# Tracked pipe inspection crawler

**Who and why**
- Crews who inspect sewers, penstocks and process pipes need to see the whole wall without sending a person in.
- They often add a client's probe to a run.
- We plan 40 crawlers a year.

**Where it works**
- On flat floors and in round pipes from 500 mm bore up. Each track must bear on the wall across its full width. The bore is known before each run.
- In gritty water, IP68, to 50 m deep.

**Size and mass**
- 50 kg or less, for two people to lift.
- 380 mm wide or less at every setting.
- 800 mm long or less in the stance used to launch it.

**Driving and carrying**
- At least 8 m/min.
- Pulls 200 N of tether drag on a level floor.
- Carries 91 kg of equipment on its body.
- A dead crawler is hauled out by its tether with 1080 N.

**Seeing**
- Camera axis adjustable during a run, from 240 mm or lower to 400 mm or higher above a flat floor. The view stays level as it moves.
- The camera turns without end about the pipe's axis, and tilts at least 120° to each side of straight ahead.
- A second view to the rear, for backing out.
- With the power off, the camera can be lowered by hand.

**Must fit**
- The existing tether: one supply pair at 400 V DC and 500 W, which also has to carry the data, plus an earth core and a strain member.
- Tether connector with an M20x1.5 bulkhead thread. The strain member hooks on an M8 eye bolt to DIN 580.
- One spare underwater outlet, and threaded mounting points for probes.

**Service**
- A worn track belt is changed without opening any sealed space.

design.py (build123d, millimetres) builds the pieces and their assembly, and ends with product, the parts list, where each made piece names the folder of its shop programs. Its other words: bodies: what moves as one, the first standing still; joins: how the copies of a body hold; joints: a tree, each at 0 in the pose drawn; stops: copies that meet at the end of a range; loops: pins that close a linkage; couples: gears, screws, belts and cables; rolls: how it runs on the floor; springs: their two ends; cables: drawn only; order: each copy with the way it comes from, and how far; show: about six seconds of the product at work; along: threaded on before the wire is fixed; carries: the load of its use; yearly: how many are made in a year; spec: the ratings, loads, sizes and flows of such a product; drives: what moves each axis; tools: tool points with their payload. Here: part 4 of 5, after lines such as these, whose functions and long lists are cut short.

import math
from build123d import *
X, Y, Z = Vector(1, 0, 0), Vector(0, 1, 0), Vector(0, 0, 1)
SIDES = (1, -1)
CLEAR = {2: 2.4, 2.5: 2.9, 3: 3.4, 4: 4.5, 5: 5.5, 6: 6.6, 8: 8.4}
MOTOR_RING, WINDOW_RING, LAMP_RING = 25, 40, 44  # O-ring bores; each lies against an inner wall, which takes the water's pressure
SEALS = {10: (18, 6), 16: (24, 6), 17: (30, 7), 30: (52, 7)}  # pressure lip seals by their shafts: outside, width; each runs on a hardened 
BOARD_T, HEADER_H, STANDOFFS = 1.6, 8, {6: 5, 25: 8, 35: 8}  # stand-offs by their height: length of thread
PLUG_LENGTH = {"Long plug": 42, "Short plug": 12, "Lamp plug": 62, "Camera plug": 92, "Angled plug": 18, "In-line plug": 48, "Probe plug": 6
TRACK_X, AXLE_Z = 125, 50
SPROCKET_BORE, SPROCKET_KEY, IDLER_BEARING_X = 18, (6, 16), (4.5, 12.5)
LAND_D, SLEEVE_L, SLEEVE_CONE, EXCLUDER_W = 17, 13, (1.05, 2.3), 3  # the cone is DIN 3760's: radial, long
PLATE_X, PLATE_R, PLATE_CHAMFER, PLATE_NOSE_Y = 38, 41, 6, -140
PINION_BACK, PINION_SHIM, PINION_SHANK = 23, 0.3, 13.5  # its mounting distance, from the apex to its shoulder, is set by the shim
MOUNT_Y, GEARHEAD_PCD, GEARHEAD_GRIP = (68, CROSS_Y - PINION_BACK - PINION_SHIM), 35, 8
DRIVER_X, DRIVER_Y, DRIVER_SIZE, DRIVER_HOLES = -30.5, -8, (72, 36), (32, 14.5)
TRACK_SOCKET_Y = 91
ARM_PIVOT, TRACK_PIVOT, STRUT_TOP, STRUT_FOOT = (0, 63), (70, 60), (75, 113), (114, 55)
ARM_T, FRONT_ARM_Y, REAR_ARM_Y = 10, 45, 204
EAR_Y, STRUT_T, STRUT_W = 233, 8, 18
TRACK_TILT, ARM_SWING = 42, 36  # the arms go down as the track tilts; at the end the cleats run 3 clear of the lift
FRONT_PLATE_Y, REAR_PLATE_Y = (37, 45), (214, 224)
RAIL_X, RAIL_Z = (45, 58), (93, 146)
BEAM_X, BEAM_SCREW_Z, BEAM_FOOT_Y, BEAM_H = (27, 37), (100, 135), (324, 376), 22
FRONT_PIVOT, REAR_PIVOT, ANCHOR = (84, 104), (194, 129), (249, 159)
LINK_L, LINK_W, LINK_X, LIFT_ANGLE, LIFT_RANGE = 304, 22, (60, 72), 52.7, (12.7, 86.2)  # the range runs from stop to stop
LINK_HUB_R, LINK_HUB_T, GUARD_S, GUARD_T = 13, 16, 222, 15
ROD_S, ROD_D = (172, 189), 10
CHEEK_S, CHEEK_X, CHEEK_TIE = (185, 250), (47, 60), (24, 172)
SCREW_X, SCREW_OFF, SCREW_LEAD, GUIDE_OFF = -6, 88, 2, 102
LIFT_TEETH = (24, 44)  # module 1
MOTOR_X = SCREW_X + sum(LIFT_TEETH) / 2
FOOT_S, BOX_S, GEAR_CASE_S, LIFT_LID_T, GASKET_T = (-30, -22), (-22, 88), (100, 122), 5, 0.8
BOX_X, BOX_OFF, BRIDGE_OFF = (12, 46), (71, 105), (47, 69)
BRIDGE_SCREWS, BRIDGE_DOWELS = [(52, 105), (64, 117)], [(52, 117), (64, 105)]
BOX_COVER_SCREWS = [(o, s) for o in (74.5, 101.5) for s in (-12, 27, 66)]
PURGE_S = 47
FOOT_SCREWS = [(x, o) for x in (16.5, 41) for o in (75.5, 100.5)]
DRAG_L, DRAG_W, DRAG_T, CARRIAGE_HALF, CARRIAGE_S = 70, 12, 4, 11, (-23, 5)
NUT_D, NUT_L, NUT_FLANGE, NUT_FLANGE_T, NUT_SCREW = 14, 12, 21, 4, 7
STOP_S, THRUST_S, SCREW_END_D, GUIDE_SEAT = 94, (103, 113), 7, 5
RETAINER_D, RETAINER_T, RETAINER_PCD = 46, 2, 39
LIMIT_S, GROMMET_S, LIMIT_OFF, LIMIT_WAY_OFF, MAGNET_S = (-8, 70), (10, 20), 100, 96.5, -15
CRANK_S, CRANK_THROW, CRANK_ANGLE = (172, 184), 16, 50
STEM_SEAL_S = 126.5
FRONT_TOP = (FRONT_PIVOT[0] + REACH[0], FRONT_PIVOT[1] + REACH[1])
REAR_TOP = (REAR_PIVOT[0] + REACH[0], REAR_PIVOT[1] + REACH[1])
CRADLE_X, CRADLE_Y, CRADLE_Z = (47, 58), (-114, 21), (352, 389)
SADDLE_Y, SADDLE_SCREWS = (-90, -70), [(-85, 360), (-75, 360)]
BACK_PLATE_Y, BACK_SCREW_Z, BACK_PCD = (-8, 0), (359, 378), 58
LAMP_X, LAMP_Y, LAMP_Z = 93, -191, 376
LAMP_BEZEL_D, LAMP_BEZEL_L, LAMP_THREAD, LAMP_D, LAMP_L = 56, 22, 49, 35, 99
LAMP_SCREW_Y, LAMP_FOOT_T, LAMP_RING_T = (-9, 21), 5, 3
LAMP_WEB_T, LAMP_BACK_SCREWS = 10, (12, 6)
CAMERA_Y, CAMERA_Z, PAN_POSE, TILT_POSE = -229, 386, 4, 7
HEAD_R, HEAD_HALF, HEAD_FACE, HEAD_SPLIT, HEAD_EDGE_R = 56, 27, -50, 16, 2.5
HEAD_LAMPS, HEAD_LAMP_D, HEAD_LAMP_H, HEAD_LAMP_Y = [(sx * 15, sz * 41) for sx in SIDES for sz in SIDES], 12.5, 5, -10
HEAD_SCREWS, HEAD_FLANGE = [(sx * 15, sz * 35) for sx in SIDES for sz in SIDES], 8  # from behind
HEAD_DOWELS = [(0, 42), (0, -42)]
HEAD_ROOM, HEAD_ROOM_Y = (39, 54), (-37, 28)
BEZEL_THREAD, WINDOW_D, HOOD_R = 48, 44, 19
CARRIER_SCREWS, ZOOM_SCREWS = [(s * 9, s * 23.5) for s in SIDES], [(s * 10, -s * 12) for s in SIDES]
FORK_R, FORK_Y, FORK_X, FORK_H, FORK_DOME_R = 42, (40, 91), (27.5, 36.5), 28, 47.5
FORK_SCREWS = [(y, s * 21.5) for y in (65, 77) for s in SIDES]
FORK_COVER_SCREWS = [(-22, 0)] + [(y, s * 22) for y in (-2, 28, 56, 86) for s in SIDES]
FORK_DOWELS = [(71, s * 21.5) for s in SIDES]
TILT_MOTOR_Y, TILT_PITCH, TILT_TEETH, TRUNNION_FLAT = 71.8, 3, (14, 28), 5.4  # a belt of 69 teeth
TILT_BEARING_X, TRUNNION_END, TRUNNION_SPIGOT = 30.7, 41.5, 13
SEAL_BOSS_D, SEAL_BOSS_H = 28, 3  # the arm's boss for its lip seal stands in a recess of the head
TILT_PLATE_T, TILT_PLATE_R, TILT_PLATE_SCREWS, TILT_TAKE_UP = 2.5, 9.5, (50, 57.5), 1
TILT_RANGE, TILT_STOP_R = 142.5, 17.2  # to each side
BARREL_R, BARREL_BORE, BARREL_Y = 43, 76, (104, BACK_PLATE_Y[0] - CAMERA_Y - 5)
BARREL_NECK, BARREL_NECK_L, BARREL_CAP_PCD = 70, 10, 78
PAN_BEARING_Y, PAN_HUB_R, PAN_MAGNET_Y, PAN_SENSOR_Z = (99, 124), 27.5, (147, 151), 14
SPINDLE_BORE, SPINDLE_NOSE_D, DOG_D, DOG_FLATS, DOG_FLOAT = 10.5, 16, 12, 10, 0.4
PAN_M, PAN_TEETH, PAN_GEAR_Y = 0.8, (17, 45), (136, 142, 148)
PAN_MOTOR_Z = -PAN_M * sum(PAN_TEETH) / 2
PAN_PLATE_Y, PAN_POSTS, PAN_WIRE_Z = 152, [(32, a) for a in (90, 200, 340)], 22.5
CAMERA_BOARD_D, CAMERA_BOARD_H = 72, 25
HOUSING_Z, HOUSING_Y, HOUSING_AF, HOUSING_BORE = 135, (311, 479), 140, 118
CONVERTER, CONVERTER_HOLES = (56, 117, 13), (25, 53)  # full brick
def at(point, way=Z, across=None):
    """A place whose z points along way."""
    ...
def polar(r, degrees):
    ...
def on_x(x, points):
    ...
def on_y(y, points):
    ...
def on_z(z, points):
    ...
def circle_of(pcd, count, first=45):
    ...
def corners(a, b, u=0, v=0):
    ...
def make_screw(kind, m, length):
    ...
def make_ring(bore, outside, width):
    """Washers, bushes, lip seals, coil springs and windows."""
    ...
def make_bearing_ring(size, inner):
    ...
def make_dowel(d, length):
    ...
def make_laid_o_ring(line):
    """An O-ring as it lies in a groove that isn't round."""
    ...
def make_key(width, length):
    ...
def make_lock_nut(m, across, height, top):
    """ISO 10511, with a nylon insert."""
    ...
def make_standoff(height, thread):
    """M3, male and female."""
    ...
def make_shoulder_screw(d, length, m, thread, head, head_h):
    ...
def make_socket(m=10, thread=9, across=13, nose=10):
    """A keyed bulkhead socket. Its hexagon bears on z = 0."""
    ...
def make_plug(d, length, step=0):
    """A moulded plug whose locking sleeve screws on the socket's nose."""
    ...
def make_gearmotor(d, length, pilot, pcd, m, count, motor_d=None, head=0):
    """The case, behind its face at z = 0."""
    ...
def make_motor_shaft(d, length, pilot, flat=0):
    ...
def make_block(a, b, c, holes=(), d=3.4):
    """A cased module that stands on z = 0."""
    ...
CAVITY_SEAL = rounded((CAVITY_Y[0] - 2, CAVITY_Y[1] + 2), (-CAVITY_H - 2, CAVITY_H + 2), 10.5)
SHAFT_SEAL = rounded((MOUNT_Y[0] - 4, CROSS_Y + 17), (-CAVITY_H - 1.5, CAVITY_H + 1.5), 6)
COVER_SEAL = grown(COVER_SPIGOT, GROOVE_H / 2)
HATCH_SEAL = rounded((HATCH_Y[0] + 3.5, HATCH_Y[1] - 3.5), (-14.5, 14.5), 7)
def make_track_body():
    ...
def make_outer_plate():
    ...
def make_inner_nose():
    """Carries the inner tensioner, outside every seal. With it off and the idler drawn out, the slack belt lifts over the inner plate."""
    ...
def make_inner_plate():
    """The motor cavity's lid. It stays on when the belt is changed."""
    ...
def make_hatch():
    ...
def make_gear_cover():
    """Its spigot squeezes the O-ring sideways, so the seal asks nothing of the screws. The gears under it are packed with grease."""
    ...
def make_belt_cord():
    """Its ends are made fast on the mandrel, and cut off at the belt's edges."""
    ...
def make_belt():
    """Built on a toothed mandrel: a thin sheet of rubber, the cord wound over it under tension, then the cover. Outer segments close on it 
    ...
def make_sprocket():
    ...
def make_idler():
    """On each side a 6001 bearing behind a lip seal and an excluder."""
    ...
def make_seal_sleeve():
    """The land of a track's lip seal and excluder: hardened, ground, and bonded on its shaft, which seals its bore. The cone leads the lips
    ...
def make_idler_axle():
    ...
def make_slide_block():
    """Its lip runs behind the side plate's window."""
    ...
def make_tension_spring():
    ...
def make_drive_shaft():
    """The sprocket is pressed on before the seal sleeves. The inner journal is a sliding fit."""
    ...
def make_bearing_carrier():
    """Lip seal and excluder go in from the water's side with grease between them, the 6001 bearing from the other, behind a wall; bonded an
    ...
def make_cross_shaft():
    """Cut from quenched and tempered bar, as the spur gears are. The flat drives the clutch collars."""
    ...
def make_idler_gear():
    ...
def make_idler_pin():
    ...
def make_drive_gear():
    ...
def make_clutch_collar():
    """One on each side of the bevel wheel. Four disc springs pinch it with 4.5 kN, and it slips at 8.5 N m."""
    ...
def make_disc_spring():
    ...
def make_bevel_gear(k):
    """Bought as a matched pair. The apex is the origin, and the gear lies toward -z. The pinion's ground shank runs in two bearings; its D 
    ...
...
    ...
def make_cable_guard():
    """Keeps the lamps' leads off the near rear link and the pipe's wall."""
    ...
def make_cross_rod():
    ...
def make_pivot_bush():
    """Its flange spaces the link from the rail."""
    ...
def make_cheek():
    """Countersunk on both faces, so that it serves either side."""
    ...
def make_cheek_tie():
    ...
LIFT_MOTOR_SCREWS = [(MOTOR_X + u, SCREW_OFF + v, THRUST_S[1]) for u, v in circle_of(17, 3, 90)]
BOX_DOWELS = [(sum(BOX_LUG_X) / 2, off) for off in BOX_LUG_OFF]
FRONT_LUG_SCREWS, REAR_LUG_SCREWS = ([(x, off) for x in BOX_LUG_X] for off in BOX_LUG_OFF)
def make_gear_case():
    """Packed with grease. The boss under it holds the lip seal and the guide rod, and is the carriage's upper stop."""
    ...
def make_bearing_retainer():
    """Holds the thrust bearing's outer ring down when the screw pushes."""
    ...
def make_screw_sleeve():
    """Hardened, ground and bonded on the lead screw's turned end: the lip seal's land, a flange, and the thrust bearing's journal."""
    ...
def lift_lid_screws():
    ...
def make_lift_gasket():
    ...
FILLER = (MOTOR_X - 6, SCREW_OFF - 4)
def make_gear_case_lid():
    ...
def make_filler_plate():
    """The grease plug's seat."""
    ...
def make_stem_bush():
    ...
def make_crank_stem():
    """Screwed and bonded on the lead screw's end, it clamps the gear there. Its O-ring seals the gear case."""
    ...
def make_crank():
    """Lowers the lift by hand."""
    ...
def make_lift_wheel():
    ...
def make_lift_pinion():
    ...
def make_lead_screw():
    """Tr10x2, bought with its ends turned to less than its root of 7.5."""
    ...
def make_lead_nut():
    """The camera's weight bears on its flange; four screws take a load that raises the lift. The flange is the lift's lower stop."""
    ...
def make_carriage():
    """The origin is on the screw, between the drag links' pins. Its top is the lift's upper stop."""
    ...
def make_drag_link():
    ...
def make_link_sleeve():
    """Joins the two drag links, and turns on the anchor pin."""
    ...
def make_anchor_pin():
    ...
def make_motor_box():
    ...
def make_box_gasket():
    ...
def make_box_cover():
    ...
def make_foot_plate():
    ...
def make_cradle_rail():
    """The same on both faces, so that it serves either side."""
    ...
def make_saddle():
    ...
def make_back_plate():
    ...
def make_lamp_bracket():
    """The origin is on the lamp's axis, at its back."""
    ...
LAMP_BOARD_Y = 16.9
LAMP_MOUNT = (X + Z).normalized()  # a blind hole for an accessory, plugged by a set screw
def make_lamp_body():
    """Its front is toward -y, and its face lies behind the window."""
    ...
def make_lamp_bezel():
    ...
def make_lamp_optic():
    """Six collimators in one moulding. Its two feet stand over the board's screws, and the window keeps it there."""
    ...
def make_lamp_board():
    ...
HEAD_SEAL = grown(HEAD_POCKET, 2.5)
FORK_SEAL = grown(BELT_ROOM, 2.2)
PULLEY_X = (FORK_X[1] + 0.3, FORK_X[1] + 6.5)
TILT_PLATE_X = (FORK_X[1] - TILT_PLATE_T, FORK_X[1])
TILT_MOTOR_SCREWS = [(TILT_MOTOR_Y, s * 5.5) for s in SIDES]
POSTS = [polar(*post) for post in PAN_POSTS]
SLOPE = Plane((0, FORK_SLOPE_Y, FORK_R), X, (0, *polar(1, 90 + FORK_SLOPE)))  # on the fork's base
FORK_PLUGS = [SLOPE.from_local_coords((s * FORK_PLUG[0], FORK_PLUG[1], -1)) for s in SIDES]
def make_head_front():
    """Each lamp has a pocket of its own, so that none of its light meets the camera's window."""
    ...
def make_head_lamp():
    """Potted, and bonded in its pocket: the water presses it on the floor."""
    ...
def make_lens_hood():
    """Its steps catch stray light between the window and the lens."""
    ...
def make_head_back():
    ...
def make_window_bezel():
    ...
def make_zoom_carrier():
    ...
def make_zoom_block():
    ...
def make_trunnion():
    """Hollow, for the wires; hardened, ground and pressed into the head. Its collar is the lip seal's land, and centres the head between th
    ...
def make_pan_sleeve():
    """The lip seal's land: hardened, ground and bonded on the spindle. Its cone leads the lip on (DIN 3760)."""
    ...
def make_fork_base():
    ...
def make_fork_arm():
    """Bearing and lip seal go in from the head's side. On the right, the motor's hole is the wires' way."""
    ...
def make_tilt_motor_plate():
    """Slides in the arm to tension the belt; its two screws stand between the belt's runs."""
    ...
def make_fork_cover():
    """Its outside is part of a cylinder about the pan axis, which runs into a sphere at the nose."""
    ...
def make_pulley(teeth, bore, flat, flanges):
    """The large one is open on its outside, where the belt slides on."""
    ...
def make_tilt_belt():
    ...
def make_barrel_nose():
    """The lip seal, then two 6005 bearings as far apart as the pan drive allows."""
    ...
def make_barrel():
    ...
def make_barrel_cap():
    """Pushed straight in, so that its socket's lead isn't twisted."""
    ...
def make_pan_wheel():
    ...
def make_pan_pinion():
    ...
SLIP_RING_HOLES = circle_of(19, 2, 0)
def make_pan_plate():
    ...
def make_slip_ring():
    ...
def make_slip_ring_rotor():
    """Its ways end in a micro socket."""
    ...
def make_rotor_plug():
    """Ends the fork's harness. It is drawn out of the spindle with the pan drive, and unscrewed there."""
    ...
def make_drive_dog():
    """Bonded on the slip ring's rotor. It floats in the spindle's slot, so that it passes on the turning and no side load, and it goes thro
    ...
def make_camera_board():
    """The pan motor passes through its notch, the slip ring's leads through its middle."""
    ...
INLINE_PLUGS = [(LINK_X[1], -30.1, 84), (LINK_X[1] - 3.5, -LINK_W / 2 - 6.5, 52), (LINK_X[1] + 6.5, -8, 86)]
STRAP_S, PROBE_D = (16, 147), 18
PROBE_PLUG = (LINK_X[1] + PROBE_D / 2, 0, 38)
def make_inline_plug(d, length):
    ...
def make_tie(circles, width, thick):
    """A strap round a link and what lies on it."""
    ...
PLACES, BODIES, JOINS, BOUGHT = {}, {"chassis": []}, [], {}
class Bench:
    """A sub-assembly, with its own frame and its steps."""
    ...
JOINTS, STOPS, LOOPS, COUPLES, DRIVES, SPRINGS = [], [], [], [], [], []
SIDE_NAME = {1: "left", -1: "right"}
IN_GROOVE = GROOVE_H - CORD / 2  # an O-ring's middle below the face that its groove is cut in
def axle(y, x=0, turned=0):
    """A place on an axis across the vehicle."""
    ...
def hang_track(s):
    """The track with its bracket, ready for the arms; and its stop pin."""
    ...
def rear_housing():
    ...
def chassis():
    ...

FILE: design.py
def fit_tracks(robot):
    """Each side is a four-bar linkage: arms, track, strut, chassis. All its pivots are slackened to set it, then clamped"""
    centre, foot = ARM_PIVOT, STRUT_FOOT
    ends = (("front", FRONT_ARM_Y, -1, FRONT_PLATE_Y[0]), ("rear", REAR_ARM_Y, 1, REAR_PLATE_Y[1] - 2))
    arms = {}
    for end, y, k, face in ends:
        for s in (-k, k)[::-1]:
            arms[end, s] = robot.put("Track arm", Pos(0, y + ARM_T / 2, centre[1]) * Rot(0, 0, 90 - 90 * s), s * X, 50, f"{SIDE_NAME[s]} {end} arm")
        robot.put("Centre sleeve", at((0, face, centre[1]), k * Y), k * Y, 25)
        robot.put("Centre nut", at((0, y + ARM_T / 2 - k * ARM_T / 2, centre[1]), -k * Y, X), -k * Y, 15)
        robot.screw("button", 8, 30, [(0, face + 2.5 * k, centre[1])], k * Y)
    for s in SIDES:
        n, x = SIDE_NAME[s], s * TRACK_PIVOT[0]
        unit, stop_pin = hang_track(s)
        robot.take(unit, s * X, 60)
        for end, y, k, _ in ends:
            face = y + ARM_T / 2 + k * ARM_T / 2
            sleeve = robot.put("Outer sleeve", at((x, face, TRACK_PIVOT[1]), k * Y), k * Y, 10, f"{n} track")
            robot.screw("button", 8, 25, [(x, face + 3 * k, TRACK_PIVOT[1])], k * Y, body=f"{n} track")
        along = Vector(s * (foot[0] - STRUT_TOP[0]), 0, foot[1] - STRUT_TOP[1])
        robot.put("Strut", at((s * STRUT_TOP[0], EAR_Y + STRUT_T, STRUT_TOP[1]), Y, along), Y, 30, f"{n} strut")
        for (u, z), body in ((STRUT_TOP, "chassis"), (foot, f"{n} track")):
            robot.put("Outer sleeve", at((s * u, EAR_Y + 2 * STRUT_T, z), Y), Y, 25, body)
        robot.put("Strut nut", at((s * STRUT_TOP[0], EAR_Y + 2 * STRUT_T + 3, STRUT_TOP[1]), Y), Y, 15)
        robot.screw("button", 8, 20, [(s * foot[0], EAR_Y + 2 * STRUT_T + 3, foot[1])], Y, body=f"{n} track")
        robot.hinge(f"{n} rear arm", "chassis", f"{n} rear arm", (0, REAR_ARM_Y + ARM_T / 2, centre[1]), s * Y)
        robot.hinge(f"{n} track angle", f"{n} rear arm", f"{n} track", (x, REAR_ARM_Y + ARM_T / 2, TRACK_PIVOT[1]), -s * Y, range=[0, ARM_SWING + TRACK_TILT], holds_by=[sleeve, arms["rear", s]])
        STOPS.append({"joint": f"{n} track angle", "at": ARM_SWING + TRACK_TILT, "between": [stop_pin, arms["rear", s]]})
        robot.hinge(f"{n} front arm", "chassis", f"{n} front arm", (0, FRONT_ARM_Y + ARM_T / 2, centre[1]), s * Y)
        robot.hinge(f"{n} strut", "chassis", f"{n} strut", (s * STRUT_TOP[0], EAR_Y + 1.5 * STRUT_T, STRUT_TOP[1]), s * Y)
        robot.loop(f"{n} front arm", f"{n} track", (x, FRONT_ARM_Y + ARM_T / 2, TRACK_PIVOT[1]), Y)
        robot.loop(f"{n} strut", f"{n} track", (s * foot[0], EAR_Y + 1.5 * STRUT_T, foot[1]), Y)


def link_frame(pivot):
    return Pos(0, *pivot) * Rot(90 - LIFT_ANGLE, 0, 0)


def carriage_s(angle):
    """How far along the rear links the carriage stands at that lift angle; and the anchor as (off, s)."""
    _, off, s = (Rot(angle - 90, 0, 0) * Pos(0, ANCHOR[0] - REAR_PIVOT[0], ANCHOR[1] - REAR_PIVOT[1])).position
    return s + math.sqrt(DRAG_L ** 2 - (SCREW_OFF - off) ** 2), (off, s)


def link_with_bushes(bench, piece, s):
    link = bench.aside(f"{SIDE_NAME[s]} link", frame=Rot(0, 0, 90 - 90 * s) * Pos(LINK_X[0], 0, 0))
    bar = link.put(piece)
    link.put("Pivot bush", [at((0, 0, z), X) for z in (0, LINK_L)], -X, 15, join=(bar, "press"))
    bench.take(link, s * X, 20)
    return bar


def front_links():
    front = Bench("front links", "front links", link_frame(FRONT_PIVOT))
    link_with_bushes(front, "Front link", 1)
    front.put("Cross rod", [at((0, 0, z), X) for z in ROD_S], -X, 20)
    link_with_bushes(front, "Front link", -1)
    for s in SIDES:
        front.screw("cap", 5, 16, [(s * LINK_X[1], 0, z) for z in ROD_S], s * X, 5.2)
    return front


def rear_links():
    arm = Bench("lift arm", "lift arm", link_frame(REAR_PIVOT))
    low, top = GEAR_CASE_S
    s0, anchor = carriage_s(LIFT_ANGLE)
    on_screw, on_motor = Pos(SCREW_X, SCREW_OFF, 0), Pos(MOTOR_X, SCREW_OFF, 0)
    case = arm.put("Gear case")
    arm.put("Shaft seal 10", on_screw * Pos(0, 0, STOP_S), -Z, 10, join=(case, "press"))
    thrust = arm.aside("thrust bearing", frame=on_screw)
    land = thrust.put("Screw sleeve", body="lift screw")
    JOINS.append([thrust.bearing("6201", Pos(0, 0, THRUST_S[0]), Z, arm.body, "lift screw", case), land, "press"])
    arm.take(thrust, Z, 40)
    arm.put("Bearing retainer", on_screw * Pos(0, 0, THRUST_S[1]), Z, 20)
    arm.screw("sunk", 2.5, 8, [(SCREW_X + u, SCREW_OFF + v, THRUST_S[1] + RETAINER_T) for u, v in circle_of(RETAINER_PCD, 4)], Z)
    motor, shaft = arm.unit("Lift gearmotor", "Lift motor shaft", on_motor * Pos(0, 0, low + 10), -Z, "lift motor", 30, 180 / LIFT_TEETH[0])
    arm.screw("sunk", 2, 6, LIFT_MOTOR_SCREWS, Z)
    pinion = arm.put("Lift pinion", on_motor * Rot(0, 0, 180 / LIFT_TEETH[0]), Z, 15, "lift motor", (shaft, "glue"))
    arm.o_ring(MOTOR_RING, on_motor * Pos(0, 0, low - IN_GROOVE), -Z)
    arm.dowels(4, 10, [at(p, -Z) for p in on_z(low + 6, BOX_DOWELS)], -Z, case)
    box = arm.aside("motor box")
    shell = box.put("Motor box")
    box.put("Lead grommet", [at((BOX_X[0], LIMIT_WAY_OFF, z), X) for z in GROMMET_S], -X, 10, join=(shell, "glue"))
    box.put("Limit switch", [at((BOX_X[0], LIMIT_OFF, z), -X, Z) for z in LIMIT_S], -X, 10, join=(shell, "glue"))
    arm.take(box, -Z, 130)
    arm.screw("cap", 4, 25, on_z(top, FRONT_LUG_SCREWS), Z, 4.2)
    arm.screw("cap", 4, 20, on_z(BOX_S[1] - 2, REAR_LUG_SCREWS), -Z)
    slide = arm.aside("slide", "carriage")
    carriage = slide.put("Carriage", on_screw * Pos(0, 0, s0))
    nut = slide.put("Lead nut", on_screw * Pos(0, 0, s0 + CARRIAGE_S[0]), -Z, 20)
    slide.screw("sunk", 3, 12, on_z(s0 + CARRIAGE_S[0] - NUT_FLANGE_T, corners(NUT_SCREW, NUT_SCREW, SCREW_X, SCREW_OFF)), -Z)
    slide.put("Limit magnet", at((SCREW_X + CARRIAGE_HALF, LIMIT_OFF, s0 + MAGNET_S), -X), X, 10, join=(carriage, "glue"))
    screw = slide.put("Lead screw", on_screw, -Z, 130, "lift screw", (land, "glue"))
    drag = slide.aside("drag links", "drag links")
    sleeve = drag.put("Link sleeve", at((0, *anchor), X))
    along = Vector(0, SCREW_OFF - anchor[0], s0 - anchor[1])
    for s in SIDES:
        drag.put("Drag link", at((SCREW_X + s * (CARRIAGE_HALF + 0.2), *anchor), s * X, along), s * X, 30, join=(sleeve, "press"))
    drag.put("Anchor pin", at((0, *anchor), X), X, 60, "chassis")
    slide.take(drag, -Y, 40)
    for s in SIDES:
        slide.put("Shoulder screw 6", at((SCREW_X + s * (CARRIAGE_HALF + 4.4), SCREW_OFF, s0), s * X), s * X, 15)
    arm.take(slide, -Z, 50)
    arm.steps.append({"put": arm.place("Key 2x6", on_screw * Pos(SCREW_END_D / 2 - 1.2, 0, 117), "lift screw"), "path": [arm.way(4 * X), arm.way(20 * Z)]})
    JOINS.append([arm.steps[-1]["put"][0], screw, "press"])
    wheel = arm.put("Lift wheel", on_screw, Z, 25, "lift screw")
    arm.put("Crank stem", on_screw * Rot(0, 0, CRANK_ANGLE), Z, 20, "lift screw", (screw, "glue"))
    arm.o_ring(9.8, on_screw * Pos(0, 0, STEM_SEAL_S), Z, "lift screw")
    arm.put("Guide rod", Pos(SCREW_X, GUIDE_OFF, FOOT_S[1] - GUIDE_SEAT), -Z, 140)
    arm.o_ring(MOTOR_RING, on_motor * Pos(0, 0, BOX_S[0] + IN_GROOVE), -Z)
    foot = arm.aside("foot")
    plate = foot.put("Foot plate")
    foot.put("Foot bush", on_screw * Pos(0, 0, FOOT_S[1] - 6), Z, 15, join=(plate, "press"))
    foot.put("Socket", at((MOTOR_X, SCREW_OFF, FOOT_S[0]), -Z, X), -Z, 15)
    foot.put("Angled plug", at((MOTOR_X, SCREW_OFF, FOOT_S[0]), -Z, X), -Z, 15)
    arm.take(foot, -Z, 20)
    arm.screw("sunk", 3, 12, on_z(FOOT_S[0], FOOT_SCREWS), -Z)
    arm.put("Box gasket", axle(0, BOX_X[1]), X, 10)
    arm.put("Box cover", axle(0, BOX_X[1] + GASKET_T), X, 10)
    arm.screw("sunk", 2.5, 8, on_x(BOX_X[1] + GASKET_T + 3, BOX_COVER_SCREWS), X)
    arm.screw("button", 5, 4, [(BOX_X[1] + GASKET_T + 3, SCREW_OFF, PURGE_S)], X)
    arm.put("Lift gasket", Pos(0, 0, top), Z, 70)
    lid = arm.aside("lid", frame=Pos(0, 0, top + GASKET_T))
    cover = lid.put("Gear case lid")
    lid.put("Stem bush", on_screw * Pos(0, 0, LIFT_LID_T), Z, 10, join=(cover, "glue"))
    lid.put("Filler plate", Pos(*FILLER, LIFT_LID_T), Z, 10)
    lid.screw("hex", 8, 8, on_z(LIFT_LID_T + 3, [FILLER]), Z)
    arm.take(lid, Z, 70)
    arm.screw("cap", 2.5, 12, on_z(top + GASKET_T + LIFT_LID_T, lift_lid_screws()), Z)
    arm.put("Crank", on_screw * Rot(0, 0, CRANK_ANGLE), Z, 15, "lift screw")
    arm.screw("cap", 4, 10, [(SCREW_X, SCREW_OFF, CRANK_S[1])], Z, 4.5, "lift screw")
    arm.screw("button", 4, 10, [(Vector(SCREW_X, SCREW_OFF, CRANK_S[1]) + Vector(polar(CRANK_THROW, CRANK_ANGLE)))], Z, body="lift screw")
    for s in SIDES:
        arm.dowels(5, 16, [at(p, s * X) for p in on_x(s * (CHEEK_X[0] - 8), BRIDGE_DOWELS)], s * X, case)
        arm.put("Cheek", Pos(CHEEK_X[0] if s > 0 else -CHEEK_X[1], 0, 0), s * X, 20)
        arm.screw("button", 5, 20, on_x(s * CHEEK_X[1], BRIDGE_SCREWS), s * X, finish="blackened steel")
        if s > 0:
            arm.put("Cheek tie", at((0, *CHEEK_TIE), X), -X, 20)
        arm.screw("sunk", 5, 20, [(s * CHEEK_X[1], *CHEEK_TIE)], s * X)
        link_with_bushes(arm, "Rear link", s)
        arm.screw("cap", 6, 16, [(s * LINK_X[1], 0, z) for z in CHEEK_S], s * X, 6.2)
    arm.put("Cable guard", Pos(LINK_X[1], 0, GUARD_S), X, 20)
    arm.screw("sunk", 6, 25, [(LINK_X[1] + GUARD_T, 0, GUARD_S)], X)

    ends = [round(a - LIFT_ANGLE, 1) for a in LIFT_RANGE]
    arm.hinge("lift", "chassis", arm.body, (0, 0, 0), -X, range=ends)
    STOPS.extend({"joint": "lift", "at": end, "between": pair} for end, pair in zip(ends, ([nut, plate], [carriage, case])))
    JOINTS.append({"name": "lift nut", "type": "slide", "on": arm.body, "moves": "carriage", "at": arm.point((SCREW_X, GUIDE_OFF, s0)), "axis": arm.way(Z)})
    arm.hinge("drag links", "carriage", "drag links", (SCREW_X, SCREW_OFF, s0), X)
    arm.loop("drag links", "chassis", (0, *anchor), X)
    arm.hinge("lift screw", arm.body, "lift screw", (SCREW_X, SCREW_OFF, 110), Z)
    arm.hinge("lift motor", arm.body, "lift motor", (MOTOR_X, SCREW_OFF, 110), Z)
    COUPLES.extend([{"follows": "lift screw", "drive": "lift nut", "ratio": -360 / SCREW_LEAD, "between": [screw, nut], "unit": True},
                    {"follows": "lift motor", "drive": "lift screw", "ratio": -LIFT_TEETH[1] / LIFT_TEETH[0], "between": [pinion, wheel]}])
    DRIVES.append({"joint": "lift", "by": [motor, shaft], "rated": 35, "peak": 60, "speed": 5})
    return arm


def lamp(cradle, s):
    unit = cradle.aside(f"{SIDE_NAME[s]} lamp", frame=Pos(s * LAMP_X, LAMP_Y, LAMP_Z))
    unit.put("Lamp body")
    tail = at((0, LAMP_L, 0), Y, X)
    unit.put("Socket", tail, Y, 20)  # its lead is drawn out at the front, and plugged into the board there
    face = at((0, LAMP_BOARD_Y + BOARD_T, 0), -Y, X)
    unit.put("Lamp board", face, -Y, 20)
    unit.screw("cap", 2, 5, on_y(LAMP_BOARD_Y, circle_of(26, 2, 90)), -Y)
    unit.put("Lamp optic", face * Pos(0, 0, BOARD_T), -Y, 20)
    unit.o_ring(LAMP_RING, at((0, 7 + IN_GROOVE, 0), Y), -Y)
    unit.put("Lamp window", at((0, 3, 0), Y), -Y, 10)
    unit.put("Lamp bezel", Location(), -Y, 30)
    unit.screw("set", 3, 5, [Y * (LAMP_L - 4) + LAMP_MOUNT * 17], LAMP_MOUNT)
    cradle.put("Lamp bracket", Pos(s * LAMP_X, LAMP_Y + LAMP_L, LAMP_Z) * Rot(0, 90 - 90 * s, 0), s * X, 20)
    cradle.screw("sunk", 5, 16, [(s * (CRADLE_X[1] + LAMP_FOOT_T), LAMP_Y + LAMP_L + d, LAMP_Z) for d in LAMP_SCREW_Y], s * X)
    cradle.take(unit, -Y, 20)
    across, up = LAMP_BACK_SCREWS
    for k, through, length in ((-1, LAMP_WEB_T, 16), (1, LAMP_RING_T, 8)):
        cradle.screw("button", 4, length, [(s * (LAMP_X + k * across), LAMP_Y + LAMP_L + through, LAMP_Z + j * up) for j in SIDES], Y)
    return unit.frame * tail

def camera():
    rolled = Pos(0, CAMERA_Y, CAMERA_Z) * Rot(0, PAN_POSE, 0)
    tilted = Rot(-TILT_POSE, 0, 0)
    head = Bench("camera head", "head", rolled * tilted)
    back = head.put("Head back")
    head.dowels(4, 10, [at((x, HEAD_SPLIT + 6, z), -Y) for x, z in HEAD_DOWELS], -Y, back)
    block = head.aside("zoom block")
    block.put("Zoom carrier")
    block.put("Zoom block", Location(), -Y, 10)
    block.screw("sunk", 2, 6, on_y(HEAD_ROOM_Y[1], ZOOM_SCREWS), Y)
    head.take(block, -Y, 30)
    head.screw("cap", 2.5, 8, on_y(HEAD_ROOM_Y[1] - 3, CARRIER_SCREWS), -Y)
    head.put("Head O-ring", at((0, HEAD_SPLIT + IN_GROOVE, 0), -Y, X), -Y, 70)
    face = head.aside("front")
    front = face.put("Head front")
    trunnions = [face.put("Trunnion", at((0, 0, 0), s * X, Y), s * X, 20, join=(front, "press")) for s in SIDES]
    stop_pins = [face.dowels(3, 8, at((s * (HEAD_HALF - 5), -TILT_STOP_R, 0), s * X), s * X, front) for s in SIDES]
    face.put("Head lamp", [at((x, HEAD_LAMP_Y, z), -Y, X * math.copysign(1, z)) for x, z in HEAD_LAMPS], -Y, 45, join=(front, "glue"))
    face.put("Lens hood", Location(), -Y, 20, join=(front, "glue"))
    face.o_ring(WINDOW_RING, at((0, HEAD_FACE + 9 + IN_GROOVE, 0), Y), -Y)
    face.put("Camera window", at((0, HEAD_FACE + 5, 0), Y), -Y, 15)
    face.put("Window bezel", Pos(0, HEAD_FACE, 0), -Y, 15)
    head.take(face, -Y, 70)
    head.screw("cap", 4, 16, on_y(HEAD_SPLIT + HEAD_FLANGE, HEAD_SCREWS), Y)

    spindle = Bench("camera spindle", "fork", rolled)
    base = spindle.put("Fork base")
    spindle.screw("button", 6, 6, FORK_PLUGS, SLOPE.z_dir)
    spindle.put("Pan sleeve", Location(), Y, 70, join=(base, "glue"))
    for s in SIDES:
        spindle.dowels(3, 8, [at(p, s * X) for p in on_x(s * (FORK_X[0] - 5), FORK_DOWELS)], s * X, base)

    unit = Bench("camera", "cradle", Pos(0, CAMERA_Y, CAMERA_Z))
    along = lambda y, z=0: at((0, y, z), Y, X)
    nose = unit.put("Barrel nose")
    rings = [unit.bearing("6005", along(PAN_BEARING_Y[0]), -Y, "cradle", "fork", nose)]
    unit.put("Shaft seal 30", along(FORK_Y[1] + 0.5), -Y, 15, join=(nose, "press"))
    unit.take(spindle, -Y, 70)  # a tube through the empty rear seat backs the front bearing's inner ring
    rings.append(unit.bearing("6005", along(PAN_BEARING_Y[1]), Y, "cradle", "fork", nose))  # pressed by both rings, with the nose clamped and the fork's bare base on the anvil
    JOINS.extend([ring, base, "press"] for ring in rings)
    unit.o_ring(75.7, along(BARREL_Y[0] + 2.3), Y)

    fork = Bench("camera fork", "fork", rolled)
    fork.steps = unit.steps  # the fork is built up on its spindle, in the nose
    fork.take(head, -Y, 30)
    ends = [-TILT_RANGE - TILT_POSE, TILT_RANGE - TILT_POSE]
    plates = []
    for s in SIDES:  # each arm is pressed on by its bearing's inner ring, with the other trunnion's bare end on the anvil
        fork.o_ring(MOTOR_RING, at((s * (FORK_X[0] - IN_GROOVE), TILT_MOTOR_Y, 0), X), s * X)
        arm = fork.aside(f"{SIDE_NAME[s]} arm", frame=Rot(0, 90 - 90 * s, 0))
        plate = arm.put("Fork arm")
        ring = arm.bearing("6801", axle(0, TILT_BEARING_X), -X, "fork", "head", plate)
        JOINS.append([ring, trunnions[s < 0], "press"])
        arm.put("Shaft seal 16", axle(0, FORK_X[0] - SEAL_BOSS_H), -X, 10, join=(plate, "press"))
        fork.take(arm, s * X, 60)
        fork.screw("sunk", 4, 16, on_x(s * FORK_X[1], FORK_SCREWS), s * X)
        plates.append(plate)
    for s, plate in zip(SIDES, plates):
        if s > 0:
            STOPS.extend({"joint": "tilt", "at": end, "between": [stop_pins[0], plate]} for end in ends)
            drive = fork.aside("tilt drive")
            drive.put("Tilt motor plate")
            motor, shaft = drive.unit("Tilt gearmotor", "Tilt motor shaft", axle(TILT_MOTOR_Y, TILT_PLATE_X[0]), -X, "tilt motor", 20)
            drive.screw("sunk", 2, 6, on_x(TILT_PLATE_X[1], TILT_MOTOR_SCREWS), X)
            fork.take(drive, X, 60)
            fork.screw("cap", 2.5, 6, [(TILT_PLATE_X[1], y, 0) for y in TILT_PLATE_SCREWS], X)
            large = fork.put("Tilt pulley", tilted * axle(0), X, 15, "head", (trunnions[0], "glue"))
            small = fork.put("Motor pulley", axle(TILT_MOTOR_Y), X, 15, "tilt motor", (shaft, "glue"))
            belt = fork.place("Tilt belt", Location())
            fork.steps.append({"put": belt, "in_place": "wound"})
        else:
            fork.put("Sensor magnet", at((-PULLEY_X[0], 0, 0), -X), -X, 15, "head", (trunnions[1], "glue"))
            fork.put("Angle sensor", at((-FORK_X[1], 16, 7), -X, Y), -X, 15, join=(plate, "glue"))
        fork.put("Fork O-ring", axle(0, s * (FORK_X[1] - IN_GROOVE)), s * X, 15)
        fork.put("Fork cover", Rot(0, 90 - 90 * s, 0), s * X, 15)
        fork.screw("cap", 2.5, 6, on_x(s * (FORK_X[1] + 2), FORK_COVER_SCREWS), s * X)

    roll = Rot(0, PAN_POSE, 0)
    wheel = unit.put("Pan wheel", roll * at((0, 0, 0), Y, -X), Y, 20, "fork")
    unit.screw("set", 3, 5, [(roll * Pos(0, sum(PAN_GEAR_Y[:2]) / 2, 17)).position], (roll * Pos(Z)).position, body="fork")
    unit.put("Pan magnet", along(PAN_MAGNET_Y[0]), Y, 15, "fork", (base, "glue"))
    unit.put("Stand-off 35", [at(p, Y, X) for p in on_y(BARREL_Y[0] + 13, POSTS)], Y, 15)
    drive = unit.aside("pan drive")
    plate = drive.put("Pan plate")
    drive.put("Angle sensor", at((0, PAN_PLATE_Y, PAN_SENSOR_Z), -Y, X), -Y, 15, join=(plate, "glue"))
    drive.put("Wire grommet", along(PAN_PLATE_Y, PAN_WIRE_Z), Y, 10, join=(plate, "glue"))
    meshed = 180 / PAN_TEETH[0] - PAN_POSE * PAN_TEETH[1] / PAN_TEETH[0]
    pan_motor, pan_shaft = drive.unit("Pan gearmotor", "Pan motor shaft", at((0, PAN_PLATE_Y + 3, PAN_MOTOR_Z), -Y, -X), Y, "pan motor", 25, -90 - meshed)
    drive.screw("sunk", 2, 6, [(u, PAN_PLATE_Y, PAN_MOTOR_Z - v) for u, v in circle_of(17, 3, 90)], -Y)
    pinion = drive.put("Pan pinion", at((0, 0, PAN_MOTOR_Z), Y, Z) * Rot(0, 0, meshed), -Y, 15, "pan motor", (pan_shaft, "glue"))
    rotor = drive.unit("Slip ring", "Slip ring rotor", along(PAN_PLATE_Y + 3), Y, "fork", 25)[1]
    drive.screw("cap", 2, 5, on_y(PAN_PLATE_Y + 5, SLIP_RING_HOLES), Y)
    drive.put("Drive dog", roll * along(0), -Y, 15, "fork", (rotor, "glue"))
    drive.put("Rotor plug", along(PAN_PLATE_Y + 3), -Y, 10, "fork")
    unit.take(drive, Y, 35)
    unit.put("Stand-off 25", [at(p, Y, X) for p in on_y(PAN_PLATE_Y + 3, POSTS)], Y, 15)
    unit.put("Camera board", along(PAN_PLATE_Y + 3 + CAMERA_BOARD_H), Y, 40)
    unit.screw("button", 3, 6, on_y(PAN_PLATE_Y + 3 + CAMERA_BOARD_H + BOARD_T, POSTS), Y)
    unit.put("Barrel", Location(), Y, 120)  # screwed on round the finished wiring, which doesn't turn with it
    cap = unit.aside("cap")
    y = BARREL_Y[1]
    cap.put("Barrel cap")
    cap.o_ring(67.7, along(y - 4), -Y)
    cap.put("Socket", along(y + 5), Y, 20)
    unit.take(cap, Y, 30)
    unit.screw("sunk", 3, 12, on_y(y + 5, circle_of(BARREL_CAP_PCD, 6, 0)), Y)

    unit.hinge("pan", "cradle", "fork", (0, FORK_Y[1] + 15, 0), Y)
    unit.hinge("pan motor", "cradle", "pan motor", (0, PAN_PLATE_Y, PAN_MOTOR_Z), Y)
    fork.hinge("tilt", "fork", "head", (0, 0, 0), -X, range=ends)
    fork.hinge("tilt motor", "fork", "tilt motor", (FORK_X[1], TILT_MOTOR_Y, 0), -X)
    COUPLES.extend([{"follows": "pan motor", "drive": "pan", "ratio": -PAN_TEETH[1] / PAN_TEETH[0], "between": [pinion, wheel]},
                    {"follows": "tilt motor", "drive": "tilt", "between": [small, large], "belt": belt[0]}])
    DRIVES.extend([{"joint": "pan", "by": [pan_motor, pan_shaft], "rated": 1.25, "peak": 1.8, "speed": 26}, {"joint": "tilt", "by": [motor, shaft], "rated": 0.55, "peak": 0.8, "speed": 7}])
    return unit


def cradle_with_camera():
    cradle = Bench("cradle", "cradle")
    cradle.put("Back plate")
    cradle.take(camera(), -Y, 30)
    cradle.screw("sunk", 5, 16, on_y(BACK_PLATE_Y[1], [(u, CAMERA_Z + v) for u, v in circle_of(BACK_PCD, 4)]), Y)
    cradle.put("Saddle", Location(), -Z, 40)
    for s in SIDES:
        cradle.put("Cradle rail", Pos(s * sum(CRADLE_X) / 2, 0, 0), s * X, 20)
        cradle.screw("sunk", 5, 20, [(s * CRADLE_X[1], sum(BACK_PLATE_Y) / 2, z) for z in BACK_SCREW_Z], s * X)
        cradle.screw("sunk", 4, 16, on_x(s * CRADLE_X[1], SADDLE_SCREWS), s * X)
    return cradle, [lamp(cradle, s) for s in SIDES]


def pivot_screws(robot, pivot, body):
    for s in SIDES:
        robot.put("Shoulder screw 10", at((s * (RAIL_X[1] + 10), *pivot), s * X), s * X, 22, body)


def tie_on(robot, piece, place, body, to):
    name = robot.place(piece, place, body)[0]
    robot.steps.append({"put": [name], "in_place": "tied"})
    JOINS.extend([name, other, "tie"] for other in to)


def crawler():
    robot = Bench("crawler", "chassis")
    robot.take(chassis(), None)
    front, rear = front_links(), rear_links()
    robot.take(front, Vector(front.way(Z)), 90)
    pivot_screws(robot, FRONT_PIVOT, "chassis")
    robot.take(rear, Vector(rear.way(Y)) + Vector(rear.way(Z)), 120)
    pivot_screws(robot, REAR_PIVOT, "chassis")
    for s in SIDES:
        robot.screw("button", 5, 20, [(s * BEAM_X[1], *ANCHOR)], s * X, finish="blackened steel")
    cradle, tails = cradle_with_camera()
    robot.take(cradle, Z, 80)
    pivot_screws(robot, FRONT_TOP, "cradle")
    pivot_screws(robot, REAR_TOP, "cradle")
    robot.put("Lamp plug", tails, Y, 15, "cradle")
    robot.put("Camera plug", at((0, BACK_PLATE_Y[0], CAMERA_Z), Y, X), Y, 15, "cradle")
    robot.take(rear_housing(), Y, 90)
    robot.screw("cap", 5, 30, [(s * sum(BEAM_X) / 2, y, HOUSING_Z - HOUSING_AF / 2 - BEAM_H) for s in SIDES for y in BEAM_FOOT_Y], -Z)
    fit_tracks(robot)
    for s in SIDES:
        robot.put("Short plug", Pos(s * TRACK_X, 0, AXLE_Z) * Rot(0, 90 - 90 * s, 0) * at((-PLATE_X, TRACK_SOCKET_Y, 0), -X, Y), -s * X, 15, f"{SIDE_NAME[s]} track")
    plugs = [robot.put("In-line plug", rear.frame * Pos(p), X, 20, rear.body) for p in sorted(INLINE_PLUGS)]
    tie_on(robot, "Plug tie", rear.frame * Pos(0, 0, 90), rear.body, plugs + ["Rear link-1"])
    for z in STRAP_S:
        tie_on(robot, "Harness strap", rear.frame * Pos(0, 0, z), rear.body, ["Rear link-1"])
    probe = robot.put("Probe plug", front.frame * Pos(PROBE_PLUG), X, 20, front.body)
    tie_on(robot, "Probe tie", front.frame * Pos(0, 0, 84), front.body, [probe, "Front link-1"])
    tie_on(robot, "Probe tie", front.frame * Pos(0, 0, 140), front.body, ["Front link-1"])
    robot.hinge("front links", "chassis", front.body, (0, *FRONT_PIVOT), -X)
    robot.hinge("cradle", rear.body, "cradle", (0, *REAR_TOP), X)
    robot.loop(front.body, "cradle", (0, *FRONT_TOP), X)
    return robot


ORDER = crawler().steps


def copies(piece, shape):
    return [place * shape for place in PLACES[piece]]


def link_corners(r=0.05):
    """A link's section, as circles for a strap to lie on."""
    return [(x, v * LINK_W / 2, r) for x, v in ((LINK_X[1], 1), (LINK_X[0], 1), (LINK_X[0], -1))]


if __name__ == "__main__":
    assembly = Compound(children=[
        *copies("Chassis case", make_chassis_case()),  # Chassis case
        *copies("Chassis lid", make_chassis_lid()),  # Chassis lid
        *copies("Port cap", make_port_cap()),  # Port cap
        *copies("Side rail", make_side_rail()),  # Side rail
        *copies("Front plate", make_front_plate()),  # Front plate
        *copies("Rear plate", make_rear_plate()),  # Rear plate
        *copies("Tail beam", make_tail_beam()),  # Tail beam
        *copies("Strut post", make_strut_post()),  # Strut post
        *copies("Front link", make_front_link()),  # Front link
        *copies("Pivot bush", make_pivot_bush()),  # Pivot bush
        *copies("Cross rod", make_cross_rod()),  # Cross rod
        *copies("Gear case", make_gear_case()),  # Gear case
        *copies("Screw sleeve", make_screw_sleeve()),  # Screw sleeve
        *copies("Bearing retainer", make_bearing_retainer()),  # Bearing retainer
        *copies("Lift pinion", make_lift_pinion()),  # Lift pinion
        *copies("Motor box", make_motor_box()),  # Motor box
        *copies("Carriage", make_carriage()),  # Carriage
        *copies("Link sleeve", make_link_sleeve()),  # Link sleeve
        *copies("Drag link", make_drag_link()),  # Drag link
        *copies("Anchor pin", make_anchor_pin()),  # Anchor pin
        *copies("Lift wheel", make_lift_wheel()),  # Lift wheel
        *copies("Crank stem", make_crank_stem()),  # Crank stem
        *copies("Foot plate", make_foot_plate()),  # Foot plate
        *copies("Box gasket", make_box_gasket()),  # Box gasket
        *copies("Box cover", make_box_cover()),  # Box cover
        *copies("Lift gasket", make_lift_gasket()),  # Lift gasket
        *copies("Gear case lid", make_gear_case_lid()),  # Gear case lid
        *copies("Stem bush", make_stem_bush()),  # Stem bush
        *copies("Filler plate", make_filler_plate()),  # Filler plate
        *copies("Crank", make_crank()),  # Crank
        *copies("Cheek", make_cheek()),  # Cheek
        *copies("Cheek tie", make_cheek_tie()),  # Cheek tie
        *copies("Rear link", make_rear_link()),  # Rear link
        *copies("Cable guard", make_cable_guard()),  # Cable guard
        *copies("Back plate", make_back_plate()),  # Back plate
        *copies("Head back", make_head_back()),  # Head back
        *copies("Zoom carrier", make_zoom_carrier()),  # Zoom carrier
        *copies("Head front", make_head_front()),  # Head front
        *copies("Trunnion", make_trunnion()),  # Trunnion
        *copies("Window bezel", make_window_bezel()),  # Window bezel
        *copies("Lens hood", make_lens_hood()),  # Lens hood
        *copies("Fork base", make_fork_base()),  # Fork base
        *copies("Pan sleeve", make_pan_sleeve()),  # Pan sleeve
        *copies("Fork arm", make_fork_arm()),  # Fork arm
        *copies("Tilt motor plate", make_tilt_motor_plate()),  # Tilt motor plate
        *copies("Fork cover", make_fork_cover()),  # Fork cover
        *copies("Barrel nose", make_barrel_nose()),  # Barrel nose
        *copies("Pan wheel", make_pan_wheel()),  # Pan wheel
        *copies("Pan plate", make_pan_plate()),  # Pan plate
        *copies("Pan pinion", make_pan_pinion()),  # Pan pinion
        *copies("Drive dog", make_drive_dog()),  # Drive dog
        *copies("Barrel", make_barrel()),  # Barrel
        *copies("Barrel cap", make_barrel_cap()),  # Barrel cap
        *copies("Camera board", make_camera_board()),  # Camera board
        *copies("Saddle", make_saddle()),  # Saddle
        *copies("Cradle rail", make_cradle_rail()),  # Cradle rail
        *copies("Lamp body", make_lamp_body()),  # Lamp body
        *copies("Lamp board", make_lamp_board()),  # Lamp board
        *copies("Lamp bezel", make_lamp_bezel()),  # Lamp bezel
        *copies("Lamp bracket", make_lamp_bracket()),  # Lamp bracket
        *copies("Rear housing", make_rear_housing()),  # Rear housing
        *copies("Front cap", make_front_cap()),  # Front cap
        *copies("Rear cap", make_rear_cap()),  # Rear cap
        *copies("Tray", make_tray()),  # Tray
        *copies("Controller board", make_controller_board()),  # Controller board
        *copies("Input board", make_input_board()),  # Input board
        *copies("Ribbed lid", make_ribbed_lid()),  # Ribbed lid
        *copies("Pod", make_pod()),  # Pod
        *copies("Track arm", make_track_arm()),  # Track arm
        *copies("Centre sleeve", make_centre_sleeve()),  # Centre sleeve
        *copies("Centre nut", make_centre_nut()),  # Centre nut
        *copies("Track body", make_track_body()),  # Track body
        *copies("Wear strip", make_wear_strip()),  # Wear strip
        *copies("Clutch collar", make_clutch_collar()),  # Clutch collar
        *copies("Motor mount", make_motor_mount()),  # Motor mount
        *copies("Outer plate", make_outer_plate()),  # Outer plate
        *copies("Bearing carrier", make_bearing_carrier()),  # Bearing carrier
        *copies("Slide block", make_slide_block()),  # Slide block
        *copies("Tension spring", make_tension_spring()),  # Tension spring
        *copies("Idler pin", make_idler_pin()),  # Idler pin
        *copies("Cross shaft", make_cross_shaft()),  # Cross shaft
        *copies("Drive shaft", make_drive_shaft()),  # Drive shaft
        *copies("Sprocket", make_sprocket()),  # Sprocket
        *copies("Idler", make_idler()),  # Idler
        *copies("Idler axle", make_idler_axle()),  # Idler axle
        *copies("Seal sleeve", make_seal_sleeve()),  # Seal sleeve
        *copies("Belt", make_belt()),  # Belt
        *copies("Inner plate", make_inner_plate()),  # Inner plate
        *copies("Inner nose", make_inner_nose()),  # Inner nose
        *copies("Track board", make_track_board()),  # Track board
        *copies("Hatch", make_hatch()),  # Hatch
        *copies("Idler gear", make_idler_gear()),  # Idler gear
        *copies("Drive gear", make_drive_gear()),  # Drive gear
        *copies("Gear cover", make_gear_cover()),  # Gear cover
        *copies("Left bracket", make_left_bracket()),  # Left bracket
        *copies("Hinge block", make_hinge_block()),  # Hinge block
        *copies("Strut ear", make_strut_ear()),  # Strut ear
        *copies("Outer sleeve", make_outer_sleeve()),  # Outer sleeve
        *copies("Strut", make_strut()),  # Strut
        *copies("Right bracket", make_right_bracket()),  # Right bracket
        *copies("Inclinometer", make_block(54, 90, 15, corners(22, 40))),  # Inclinometer
        *copies("Socket", make_socket()),  # Socket
        *copies("Case O-ring", make_laid_o_ring(CASE_SEAL)),  # Case O-ring
        *copies("Short plug", make_plug(13, PLUG_LENGTH["Short plug"])),  # Short plug
        *copies("Shaft seal 10", make_ring(10, *SEALS[10])),  # Shaft seal 10
        *copies("Shaft seal 16", make_ring(16, *SEALS[16])),  # Shaft seal 16
        *copies("Shaft seal 17", make_ring(17, *SEALS[17])),  # Shaft seal 17
        *copies("Shaft seal 30", make_ring(30, *SEALS[30])),  # Shaft seal 30
        *copies("Excluder", make_ring(LAND_D, SEALS[LAND_D][0], EXCLUDER_W)),  # Excluder
        *copies("Lift gearmotor", make_gearmotor(22, 80, 10, 17, 2, 3)),  # Lift gearmotor
        *copies("Lift motor shaft", make_motor_shaft(4, 11, 10, 0.5)),  # Lift motor shaft
        *copies("Lead grommet", make_ring(2.6, 4.96, 9)),  # Lead grommet
        *copies("Wire grommet", make_ring(2.4, CLEAR[3] - 0.04, 3)),  # Wire grommet
        *copies("Limit switch", make_block(19, 8, 3)),  # Limit switch
        *copies("Lead nut", make_lead_nut()),  # Lead nut
        *copies("Limit magnet", make_dowel(4, 2)),  # Limit magnet
        *copies("Lead screw", make_lead_screw()),  # Lead screw
        *copies("Shoulder screw 6", make_shoulder_screw(6, 4.4, 5, 5, 10, 2)),  # Shoulder screw 6
        *copies("Key 2x6", make_key(2, 6)),  # Key 2x6
        *copies("Guide rod", make_dowel(6, STOP_S - FOOT_S[1] + 2 * GUIDE_SEAT)),  # Guide rod
        *copies("Foot bush", make_ring(6.04, 10, 6)),  # Foot bush
        *copies("Angled plug", make_plug(16, PLUG_LENGTH["Angled plug"])),  # Angled plug
        *copies("Shoulder screw 10", make_shoulder_screw(10, 10, 8, 10, 16, 4)),  # Shoulder screw 10
        *copies("Zoom block", make_zoom_block()),  # Zoom block
        *copies("Head O-ring", make_laid_o_ring(HEAD_SEAL)),  # Head O-ring
        *copies("Head lamp", make_head_lamp()),  # Head lamp
        *copies("Camera window", make_dowel(WINDOW_D + 2, 4)),  # Camera window
        *copies("Tilt gearmotor", make_gearmotor(16, 46, 6, 11, 2, 2)),  # Tilt gearmotor
        *copies("Tilt motor shaft", make_motor_shaft(3, 9, 6, 0.5)),  # Tilt motor shaft
        *copies("Tilt pulley", make_pulley(TILT_TEETH[1], 12.04, TRUNNION_FLAT + 0.02, 1)),  # Tilt pulley
        *copies("Motor pulley", make_pulley(TILT_TEETH[0], 3.03, 1.02, 2)),  # Motor pulley
        *copies("Tilt belt", make_tilt_belt()),  # Tilt belt
        *copies("Fork O-ring", make_laid_o_ring(FORK_SEAL)),  # Fork O-ring
        *copies("Sensor magnet", make_ring(12.05, 14.8, 4)),  # Sensor magnet
        *copies("Pan magnet", make_ring(SPINDLE_NOSE_D + 0.05, 20, 4)),  # Pan magnet
        *copies("Angle sensor", make_block(12, 6, 3)),  # Angle sensor
        *copies("Stand-off 6", make_standoff(6, STANDOFFS[6])),  # Stand-off 6
        *copies("Stand-off 25", make_standoff(25, STANDOFFS[25])),  # Stand-off 25
        *copies("Stand-off 35", make_standoff(35, STANDOFFS[35])),  # Stand-off 35
        *copies("Pan gearmotor", make_gearmotor(22, 50, 10, 17, 2, 3)),  # Pan gearmotor
        *copies("Pan motor shaft", make_motor_shaft(4, 13, 10, 0.5)),  # Pan motor shaft
        *copies("Slip ring", make_slip_ring()),  # Slip ring
        *copies("Slip ring rotor", make_slip_ring_rotor()),  # Slip ring rotor
        *copies("Rotor plug", make_rotor_plug()),  # Rotor plug
        *copies("Lamp optic", make_lamp_optic()),  # Lamp optic
        *copies("Lamp window", make_dowel(47.5, 4)),  # Lamp window
        *copies("Lamp plug", make_plug(19, PLUG_LENGTH["Lamp plug"], 20)),  # Lamp plug
        *copies("Camera plug", make_plug(21, PLUG_LENGTH["Camera plug"], 22)),  # Camera plug
        *copies("Earth tag", make_earth_tag()),  # Earth tag
        *copies("Tether modem", make_block(60, 100, 15, corners(25, 45))),  # Tether modem
        *copies("Tether socket", make_socket(20, 12, 27, 22)),  # Tether socket
        *copies("Rear camera", make_rear_camera()),  # Rear camera
        *copies("Camera nut", make_camera_nut()),  # Camera nut
        *copies("Brake resistor", make_brake_resistor()),  # Brake resistor
        *copies("Tether eye", make_eye_bolt()),  # Tether eye
        *copies("Converter", make_block(*CONVERTER, corners(*CONVERTER_HOLES))),  # Converter
        *copies("Lid O-ring", make_laid_o_ring(LID_SEAL)),  # Lid O-ring
        *copies("Pod O-ring", make_laid_o_ring(POD_SEAL)),  # Pod O-ring
        *copies("Long plug", make_plug(13, PLUG_LENGTH["Long plug"])),  # Long plug
        *copies("Bevel wheel", make_bevel_gear(1)),  # Bevel wheel
        *copies("Track gearmotor", make_gearmotor(42, 156, 20, GEARHEAD_PCD, 4, 4, 35, 68)),  # Track gearmotor
        *copies("Track motor shaft", make_motor_shaft(8, 22.5, 20, 0.8)),  # Track motor shaft
        *copies("Bevel pinion", make_bevel_gear(0)),  # Bevel pinion
        *copies("Pinion shim", make_ring(12.05, 18, PINION_SHIM)),  # Pinion shim
        *copies("Shaft face O-ring", make_laid_o_ring(SHAFT_SEAL)),  # Shaft face O-ring
        *copies("Disc spring", make_disc_spring()),  # Disc spring
        *copies("Clutch nut", make_lock_nut(12, 18, 10.8, 14.4)),  # Clutch nut
        *copies("Key 6x16", make_key(*SPROCKET_KEY)),  # Key 6x16
        *copies("Cavity O-ring", make_laid_o_ring(CAVITY_SEAL)),  # Cavity O-ring
        *copies("Insulating pad", make_block(*DRIVER_SIZE, 0.5, corners(*DRIVER_HOLES))),  # Insulating pad
        *copies("Hatch O-ring", make_laid_o_ring(HATCH_SEAL)),  # Hatch O-ring
        *copies("Gear bush", make_ring(10.04, 14, 9)),  # Gear bush
        *copies("Cover O-ring", make_laid_o_ring(COVER_SEAL)),  # Cover O-ring
        *copies("Belt cord", make_belt_cord()),  # Belt cord
        *copies("Strut nut", make_lock_nut(8, 13, 6.8, 9.2)),  # Strut nut
        *copies("Track connector", make_track_connector()),  # Track connector
        *copies("In-line plug", make_inline_plug(13, PLUG_LENGTH["In-line plug"])),  # In-line plug

        *copies("Plug tie", make_tie(link_corners() + [(*INLINE_PLUGS[k][:2], 6.5) for k in (0, 2)], 2.5, 0.8)),  # Plug tie
        *copies("Harness strap", make_tie(link_corners() + [(LINK_X[1] + 3, -13, 14)], 16, 1.5)),  # Harness strap
        *copies("Probe plug", make_inline_plug(PROBE_D, PLUG_LENGTH["Probe plug"])),  # Probe plug
        *copies("Probe tie", make_tie(link_corners() + [(LINK_X[1], -LINK_W / 2, 0.05), (*PROBE_PLUG[:2], PROBE_D / 2)], 2.5, 0.8)),  # Probe tie
        *copies("Bearing 6001 inner ring", make_bearing_ring("6001", True)),  # Bearing 6001 inner ring
        *copies("Bearing 6001 outer ring", make_bearing_ring("6001", False)),  # Bearing 6001 outer ring
        *copies("Bearing 6801 inner ring", make_bearing_ring("6801", True)),  # Bearing 6801 inner ring
        *copies("Bearing 6801 outer ring", make_bearing_ring("6801", False)),  # Bearing 6801 outer ring
        *copies("Bearing 6005 inner ring", make_bearing_ring("6005", True)),  # Bearing 6005 inner ring
        *copies("Bearing 6005 outer ring", make_bearing_ring("6005", False)),  # Bearing 6005 outer ring
        *copies("Bearing 688 inner ring", make_bearing_ring("688", True)),  # Bearing 688 inner ring
        *copies("Bearing 688 outer ring", make_bearing_ring("688", False)),  # Bearing 688 outer ring
        *copies("Bearing 6901 inner ring", make_bearing_ring("6901", True)),  # Bearing 6901 inner ring
        *copies("Bearing 6901 outer ring", make_bearing_ring("6901", False)),  # Bearing 6901 outer ring
        *copies("Bearing 6201 inner ring", make_bearing_ring("6201", True)),  # Bearing 6201 inner ring
        *copies("Bearing 6201 outer ring", make_bearing_ring("6201", False)),  # Bearing 6201 outer ring
        *copies("Button screw M3x12", make_screw("ISO7380", 3, 12)),  # Button screw M3x12
        *copies("Button screw M3x16", make_screw("ISO7380", 3, 16)),  # Button screw M3x16
        *copies("Button screw M3x20", make_screw("ISO7380", 3, 20)),  # Button screw M3x20
        *copies("Button screw M3x6", make_screw("ISO7380", 3, 6)),  # Button screw M3x6
        *copies("Button screw M4x10", make_screw("ISO7380", 4, 10)),  # Button screw M4x10
        *copies("Button screw M4x12", make_screw("ISO7380", 4, 12)),  # Button screw M4x12
        *copies("Button screw M4x16", make_screw("ISO7380", 4, 16)),  # Button screw M4x16
        *copies("Button screw M4x20", make_screw("ISO7380", 4, 20)),  # Button screw M4x20
        *copies("Button screw M4x4", make_screw("ISO7380", 4, 4)),  # Button screw M4x4
        *copies("Button screw M4x8", make_screw("ISO7380", 4, 8)),  # Button screw M4x8
        *copies("Button screw M5x12", make_screw("ISO7380", 5, 12)),  # Button screw M5x12
        *copies("Button screw M5x20", make_screw("ISO7380", 5, 20)),  # Button screw M5x20
        *copies("Button screw M5x4", make_screw("ISO7380", 5, 4)),  # Button screw M5x4
        *copies("Button screw M6x12", make_screw("ISO7380", 6, 12)),  # Button screw M6x12
        *copies("Button screw M6x6", make_screw("ISO7380", 6, 6)),  # Button screw M6x6
        *copies("Button screw M8x20", make_screw("ISO7380", 8, 20)),  # Button screw M8x20
        *copies("Button screw M8x25", make_screw("ISO7380", 8, 25)),  # Button screw M8x25
        *copies("Button screw M8x30", make_screw("ISO7380", 8, 30)),  # Button screw M8x30
        *copies("Button screw M8x50", make_screw("ISO7380", 8, 50)),  # Button screw M8x50
        *copies("Cap screw M2.5x12", make_screw("ISO4762", 2.5, 12)),  # Cap screw M2.5x12
        *copies("Cap screw M2.5x6", make_screw("ISO4762", 2.5, 6)),  # Cap screw M2.5x6
        *copies("Cap screw M2.5x8", make_screw("ISO4762", 2.5, 8)),  # Cap screw M2.5x8
        *copies("Cap screw M2x5", make_screw("ISO4762", 2, 5)),  # Cap screw M2x5
        *copies("Cap screw M3x10", make_screw("ISO4762", 3, 10)),  # Cap screw M3x10
        *copies("Cap screw M3x12", make_screw("ISO4762", 3, 12)),  # Cap screw M3x12
        *copies("Cap screw M4x10", make_screw("ISO4762", 4, 10)),  # Cap screw M4x10
        *copies("Cap screw M4x12", make_screw("ISO4762", 4, 12)),  # Cap screw M4x12
        *copies("Cap screw M4x16", make_screw("ISO4762", 4, 16)),  # Cap screw M4x16
        *copies("Cap screw M4x20", make_screw("ISO4762", 4, 20)),  # Cap screw M4x20
        *copies("Cap screw M4x25", make_screw("ISO4762", 4, 25)),  # Cap screw M4x25
        *copies("Cap screw M4x6", make_screw("ISO4762", 4, 6)),  # Cap screw M4x6
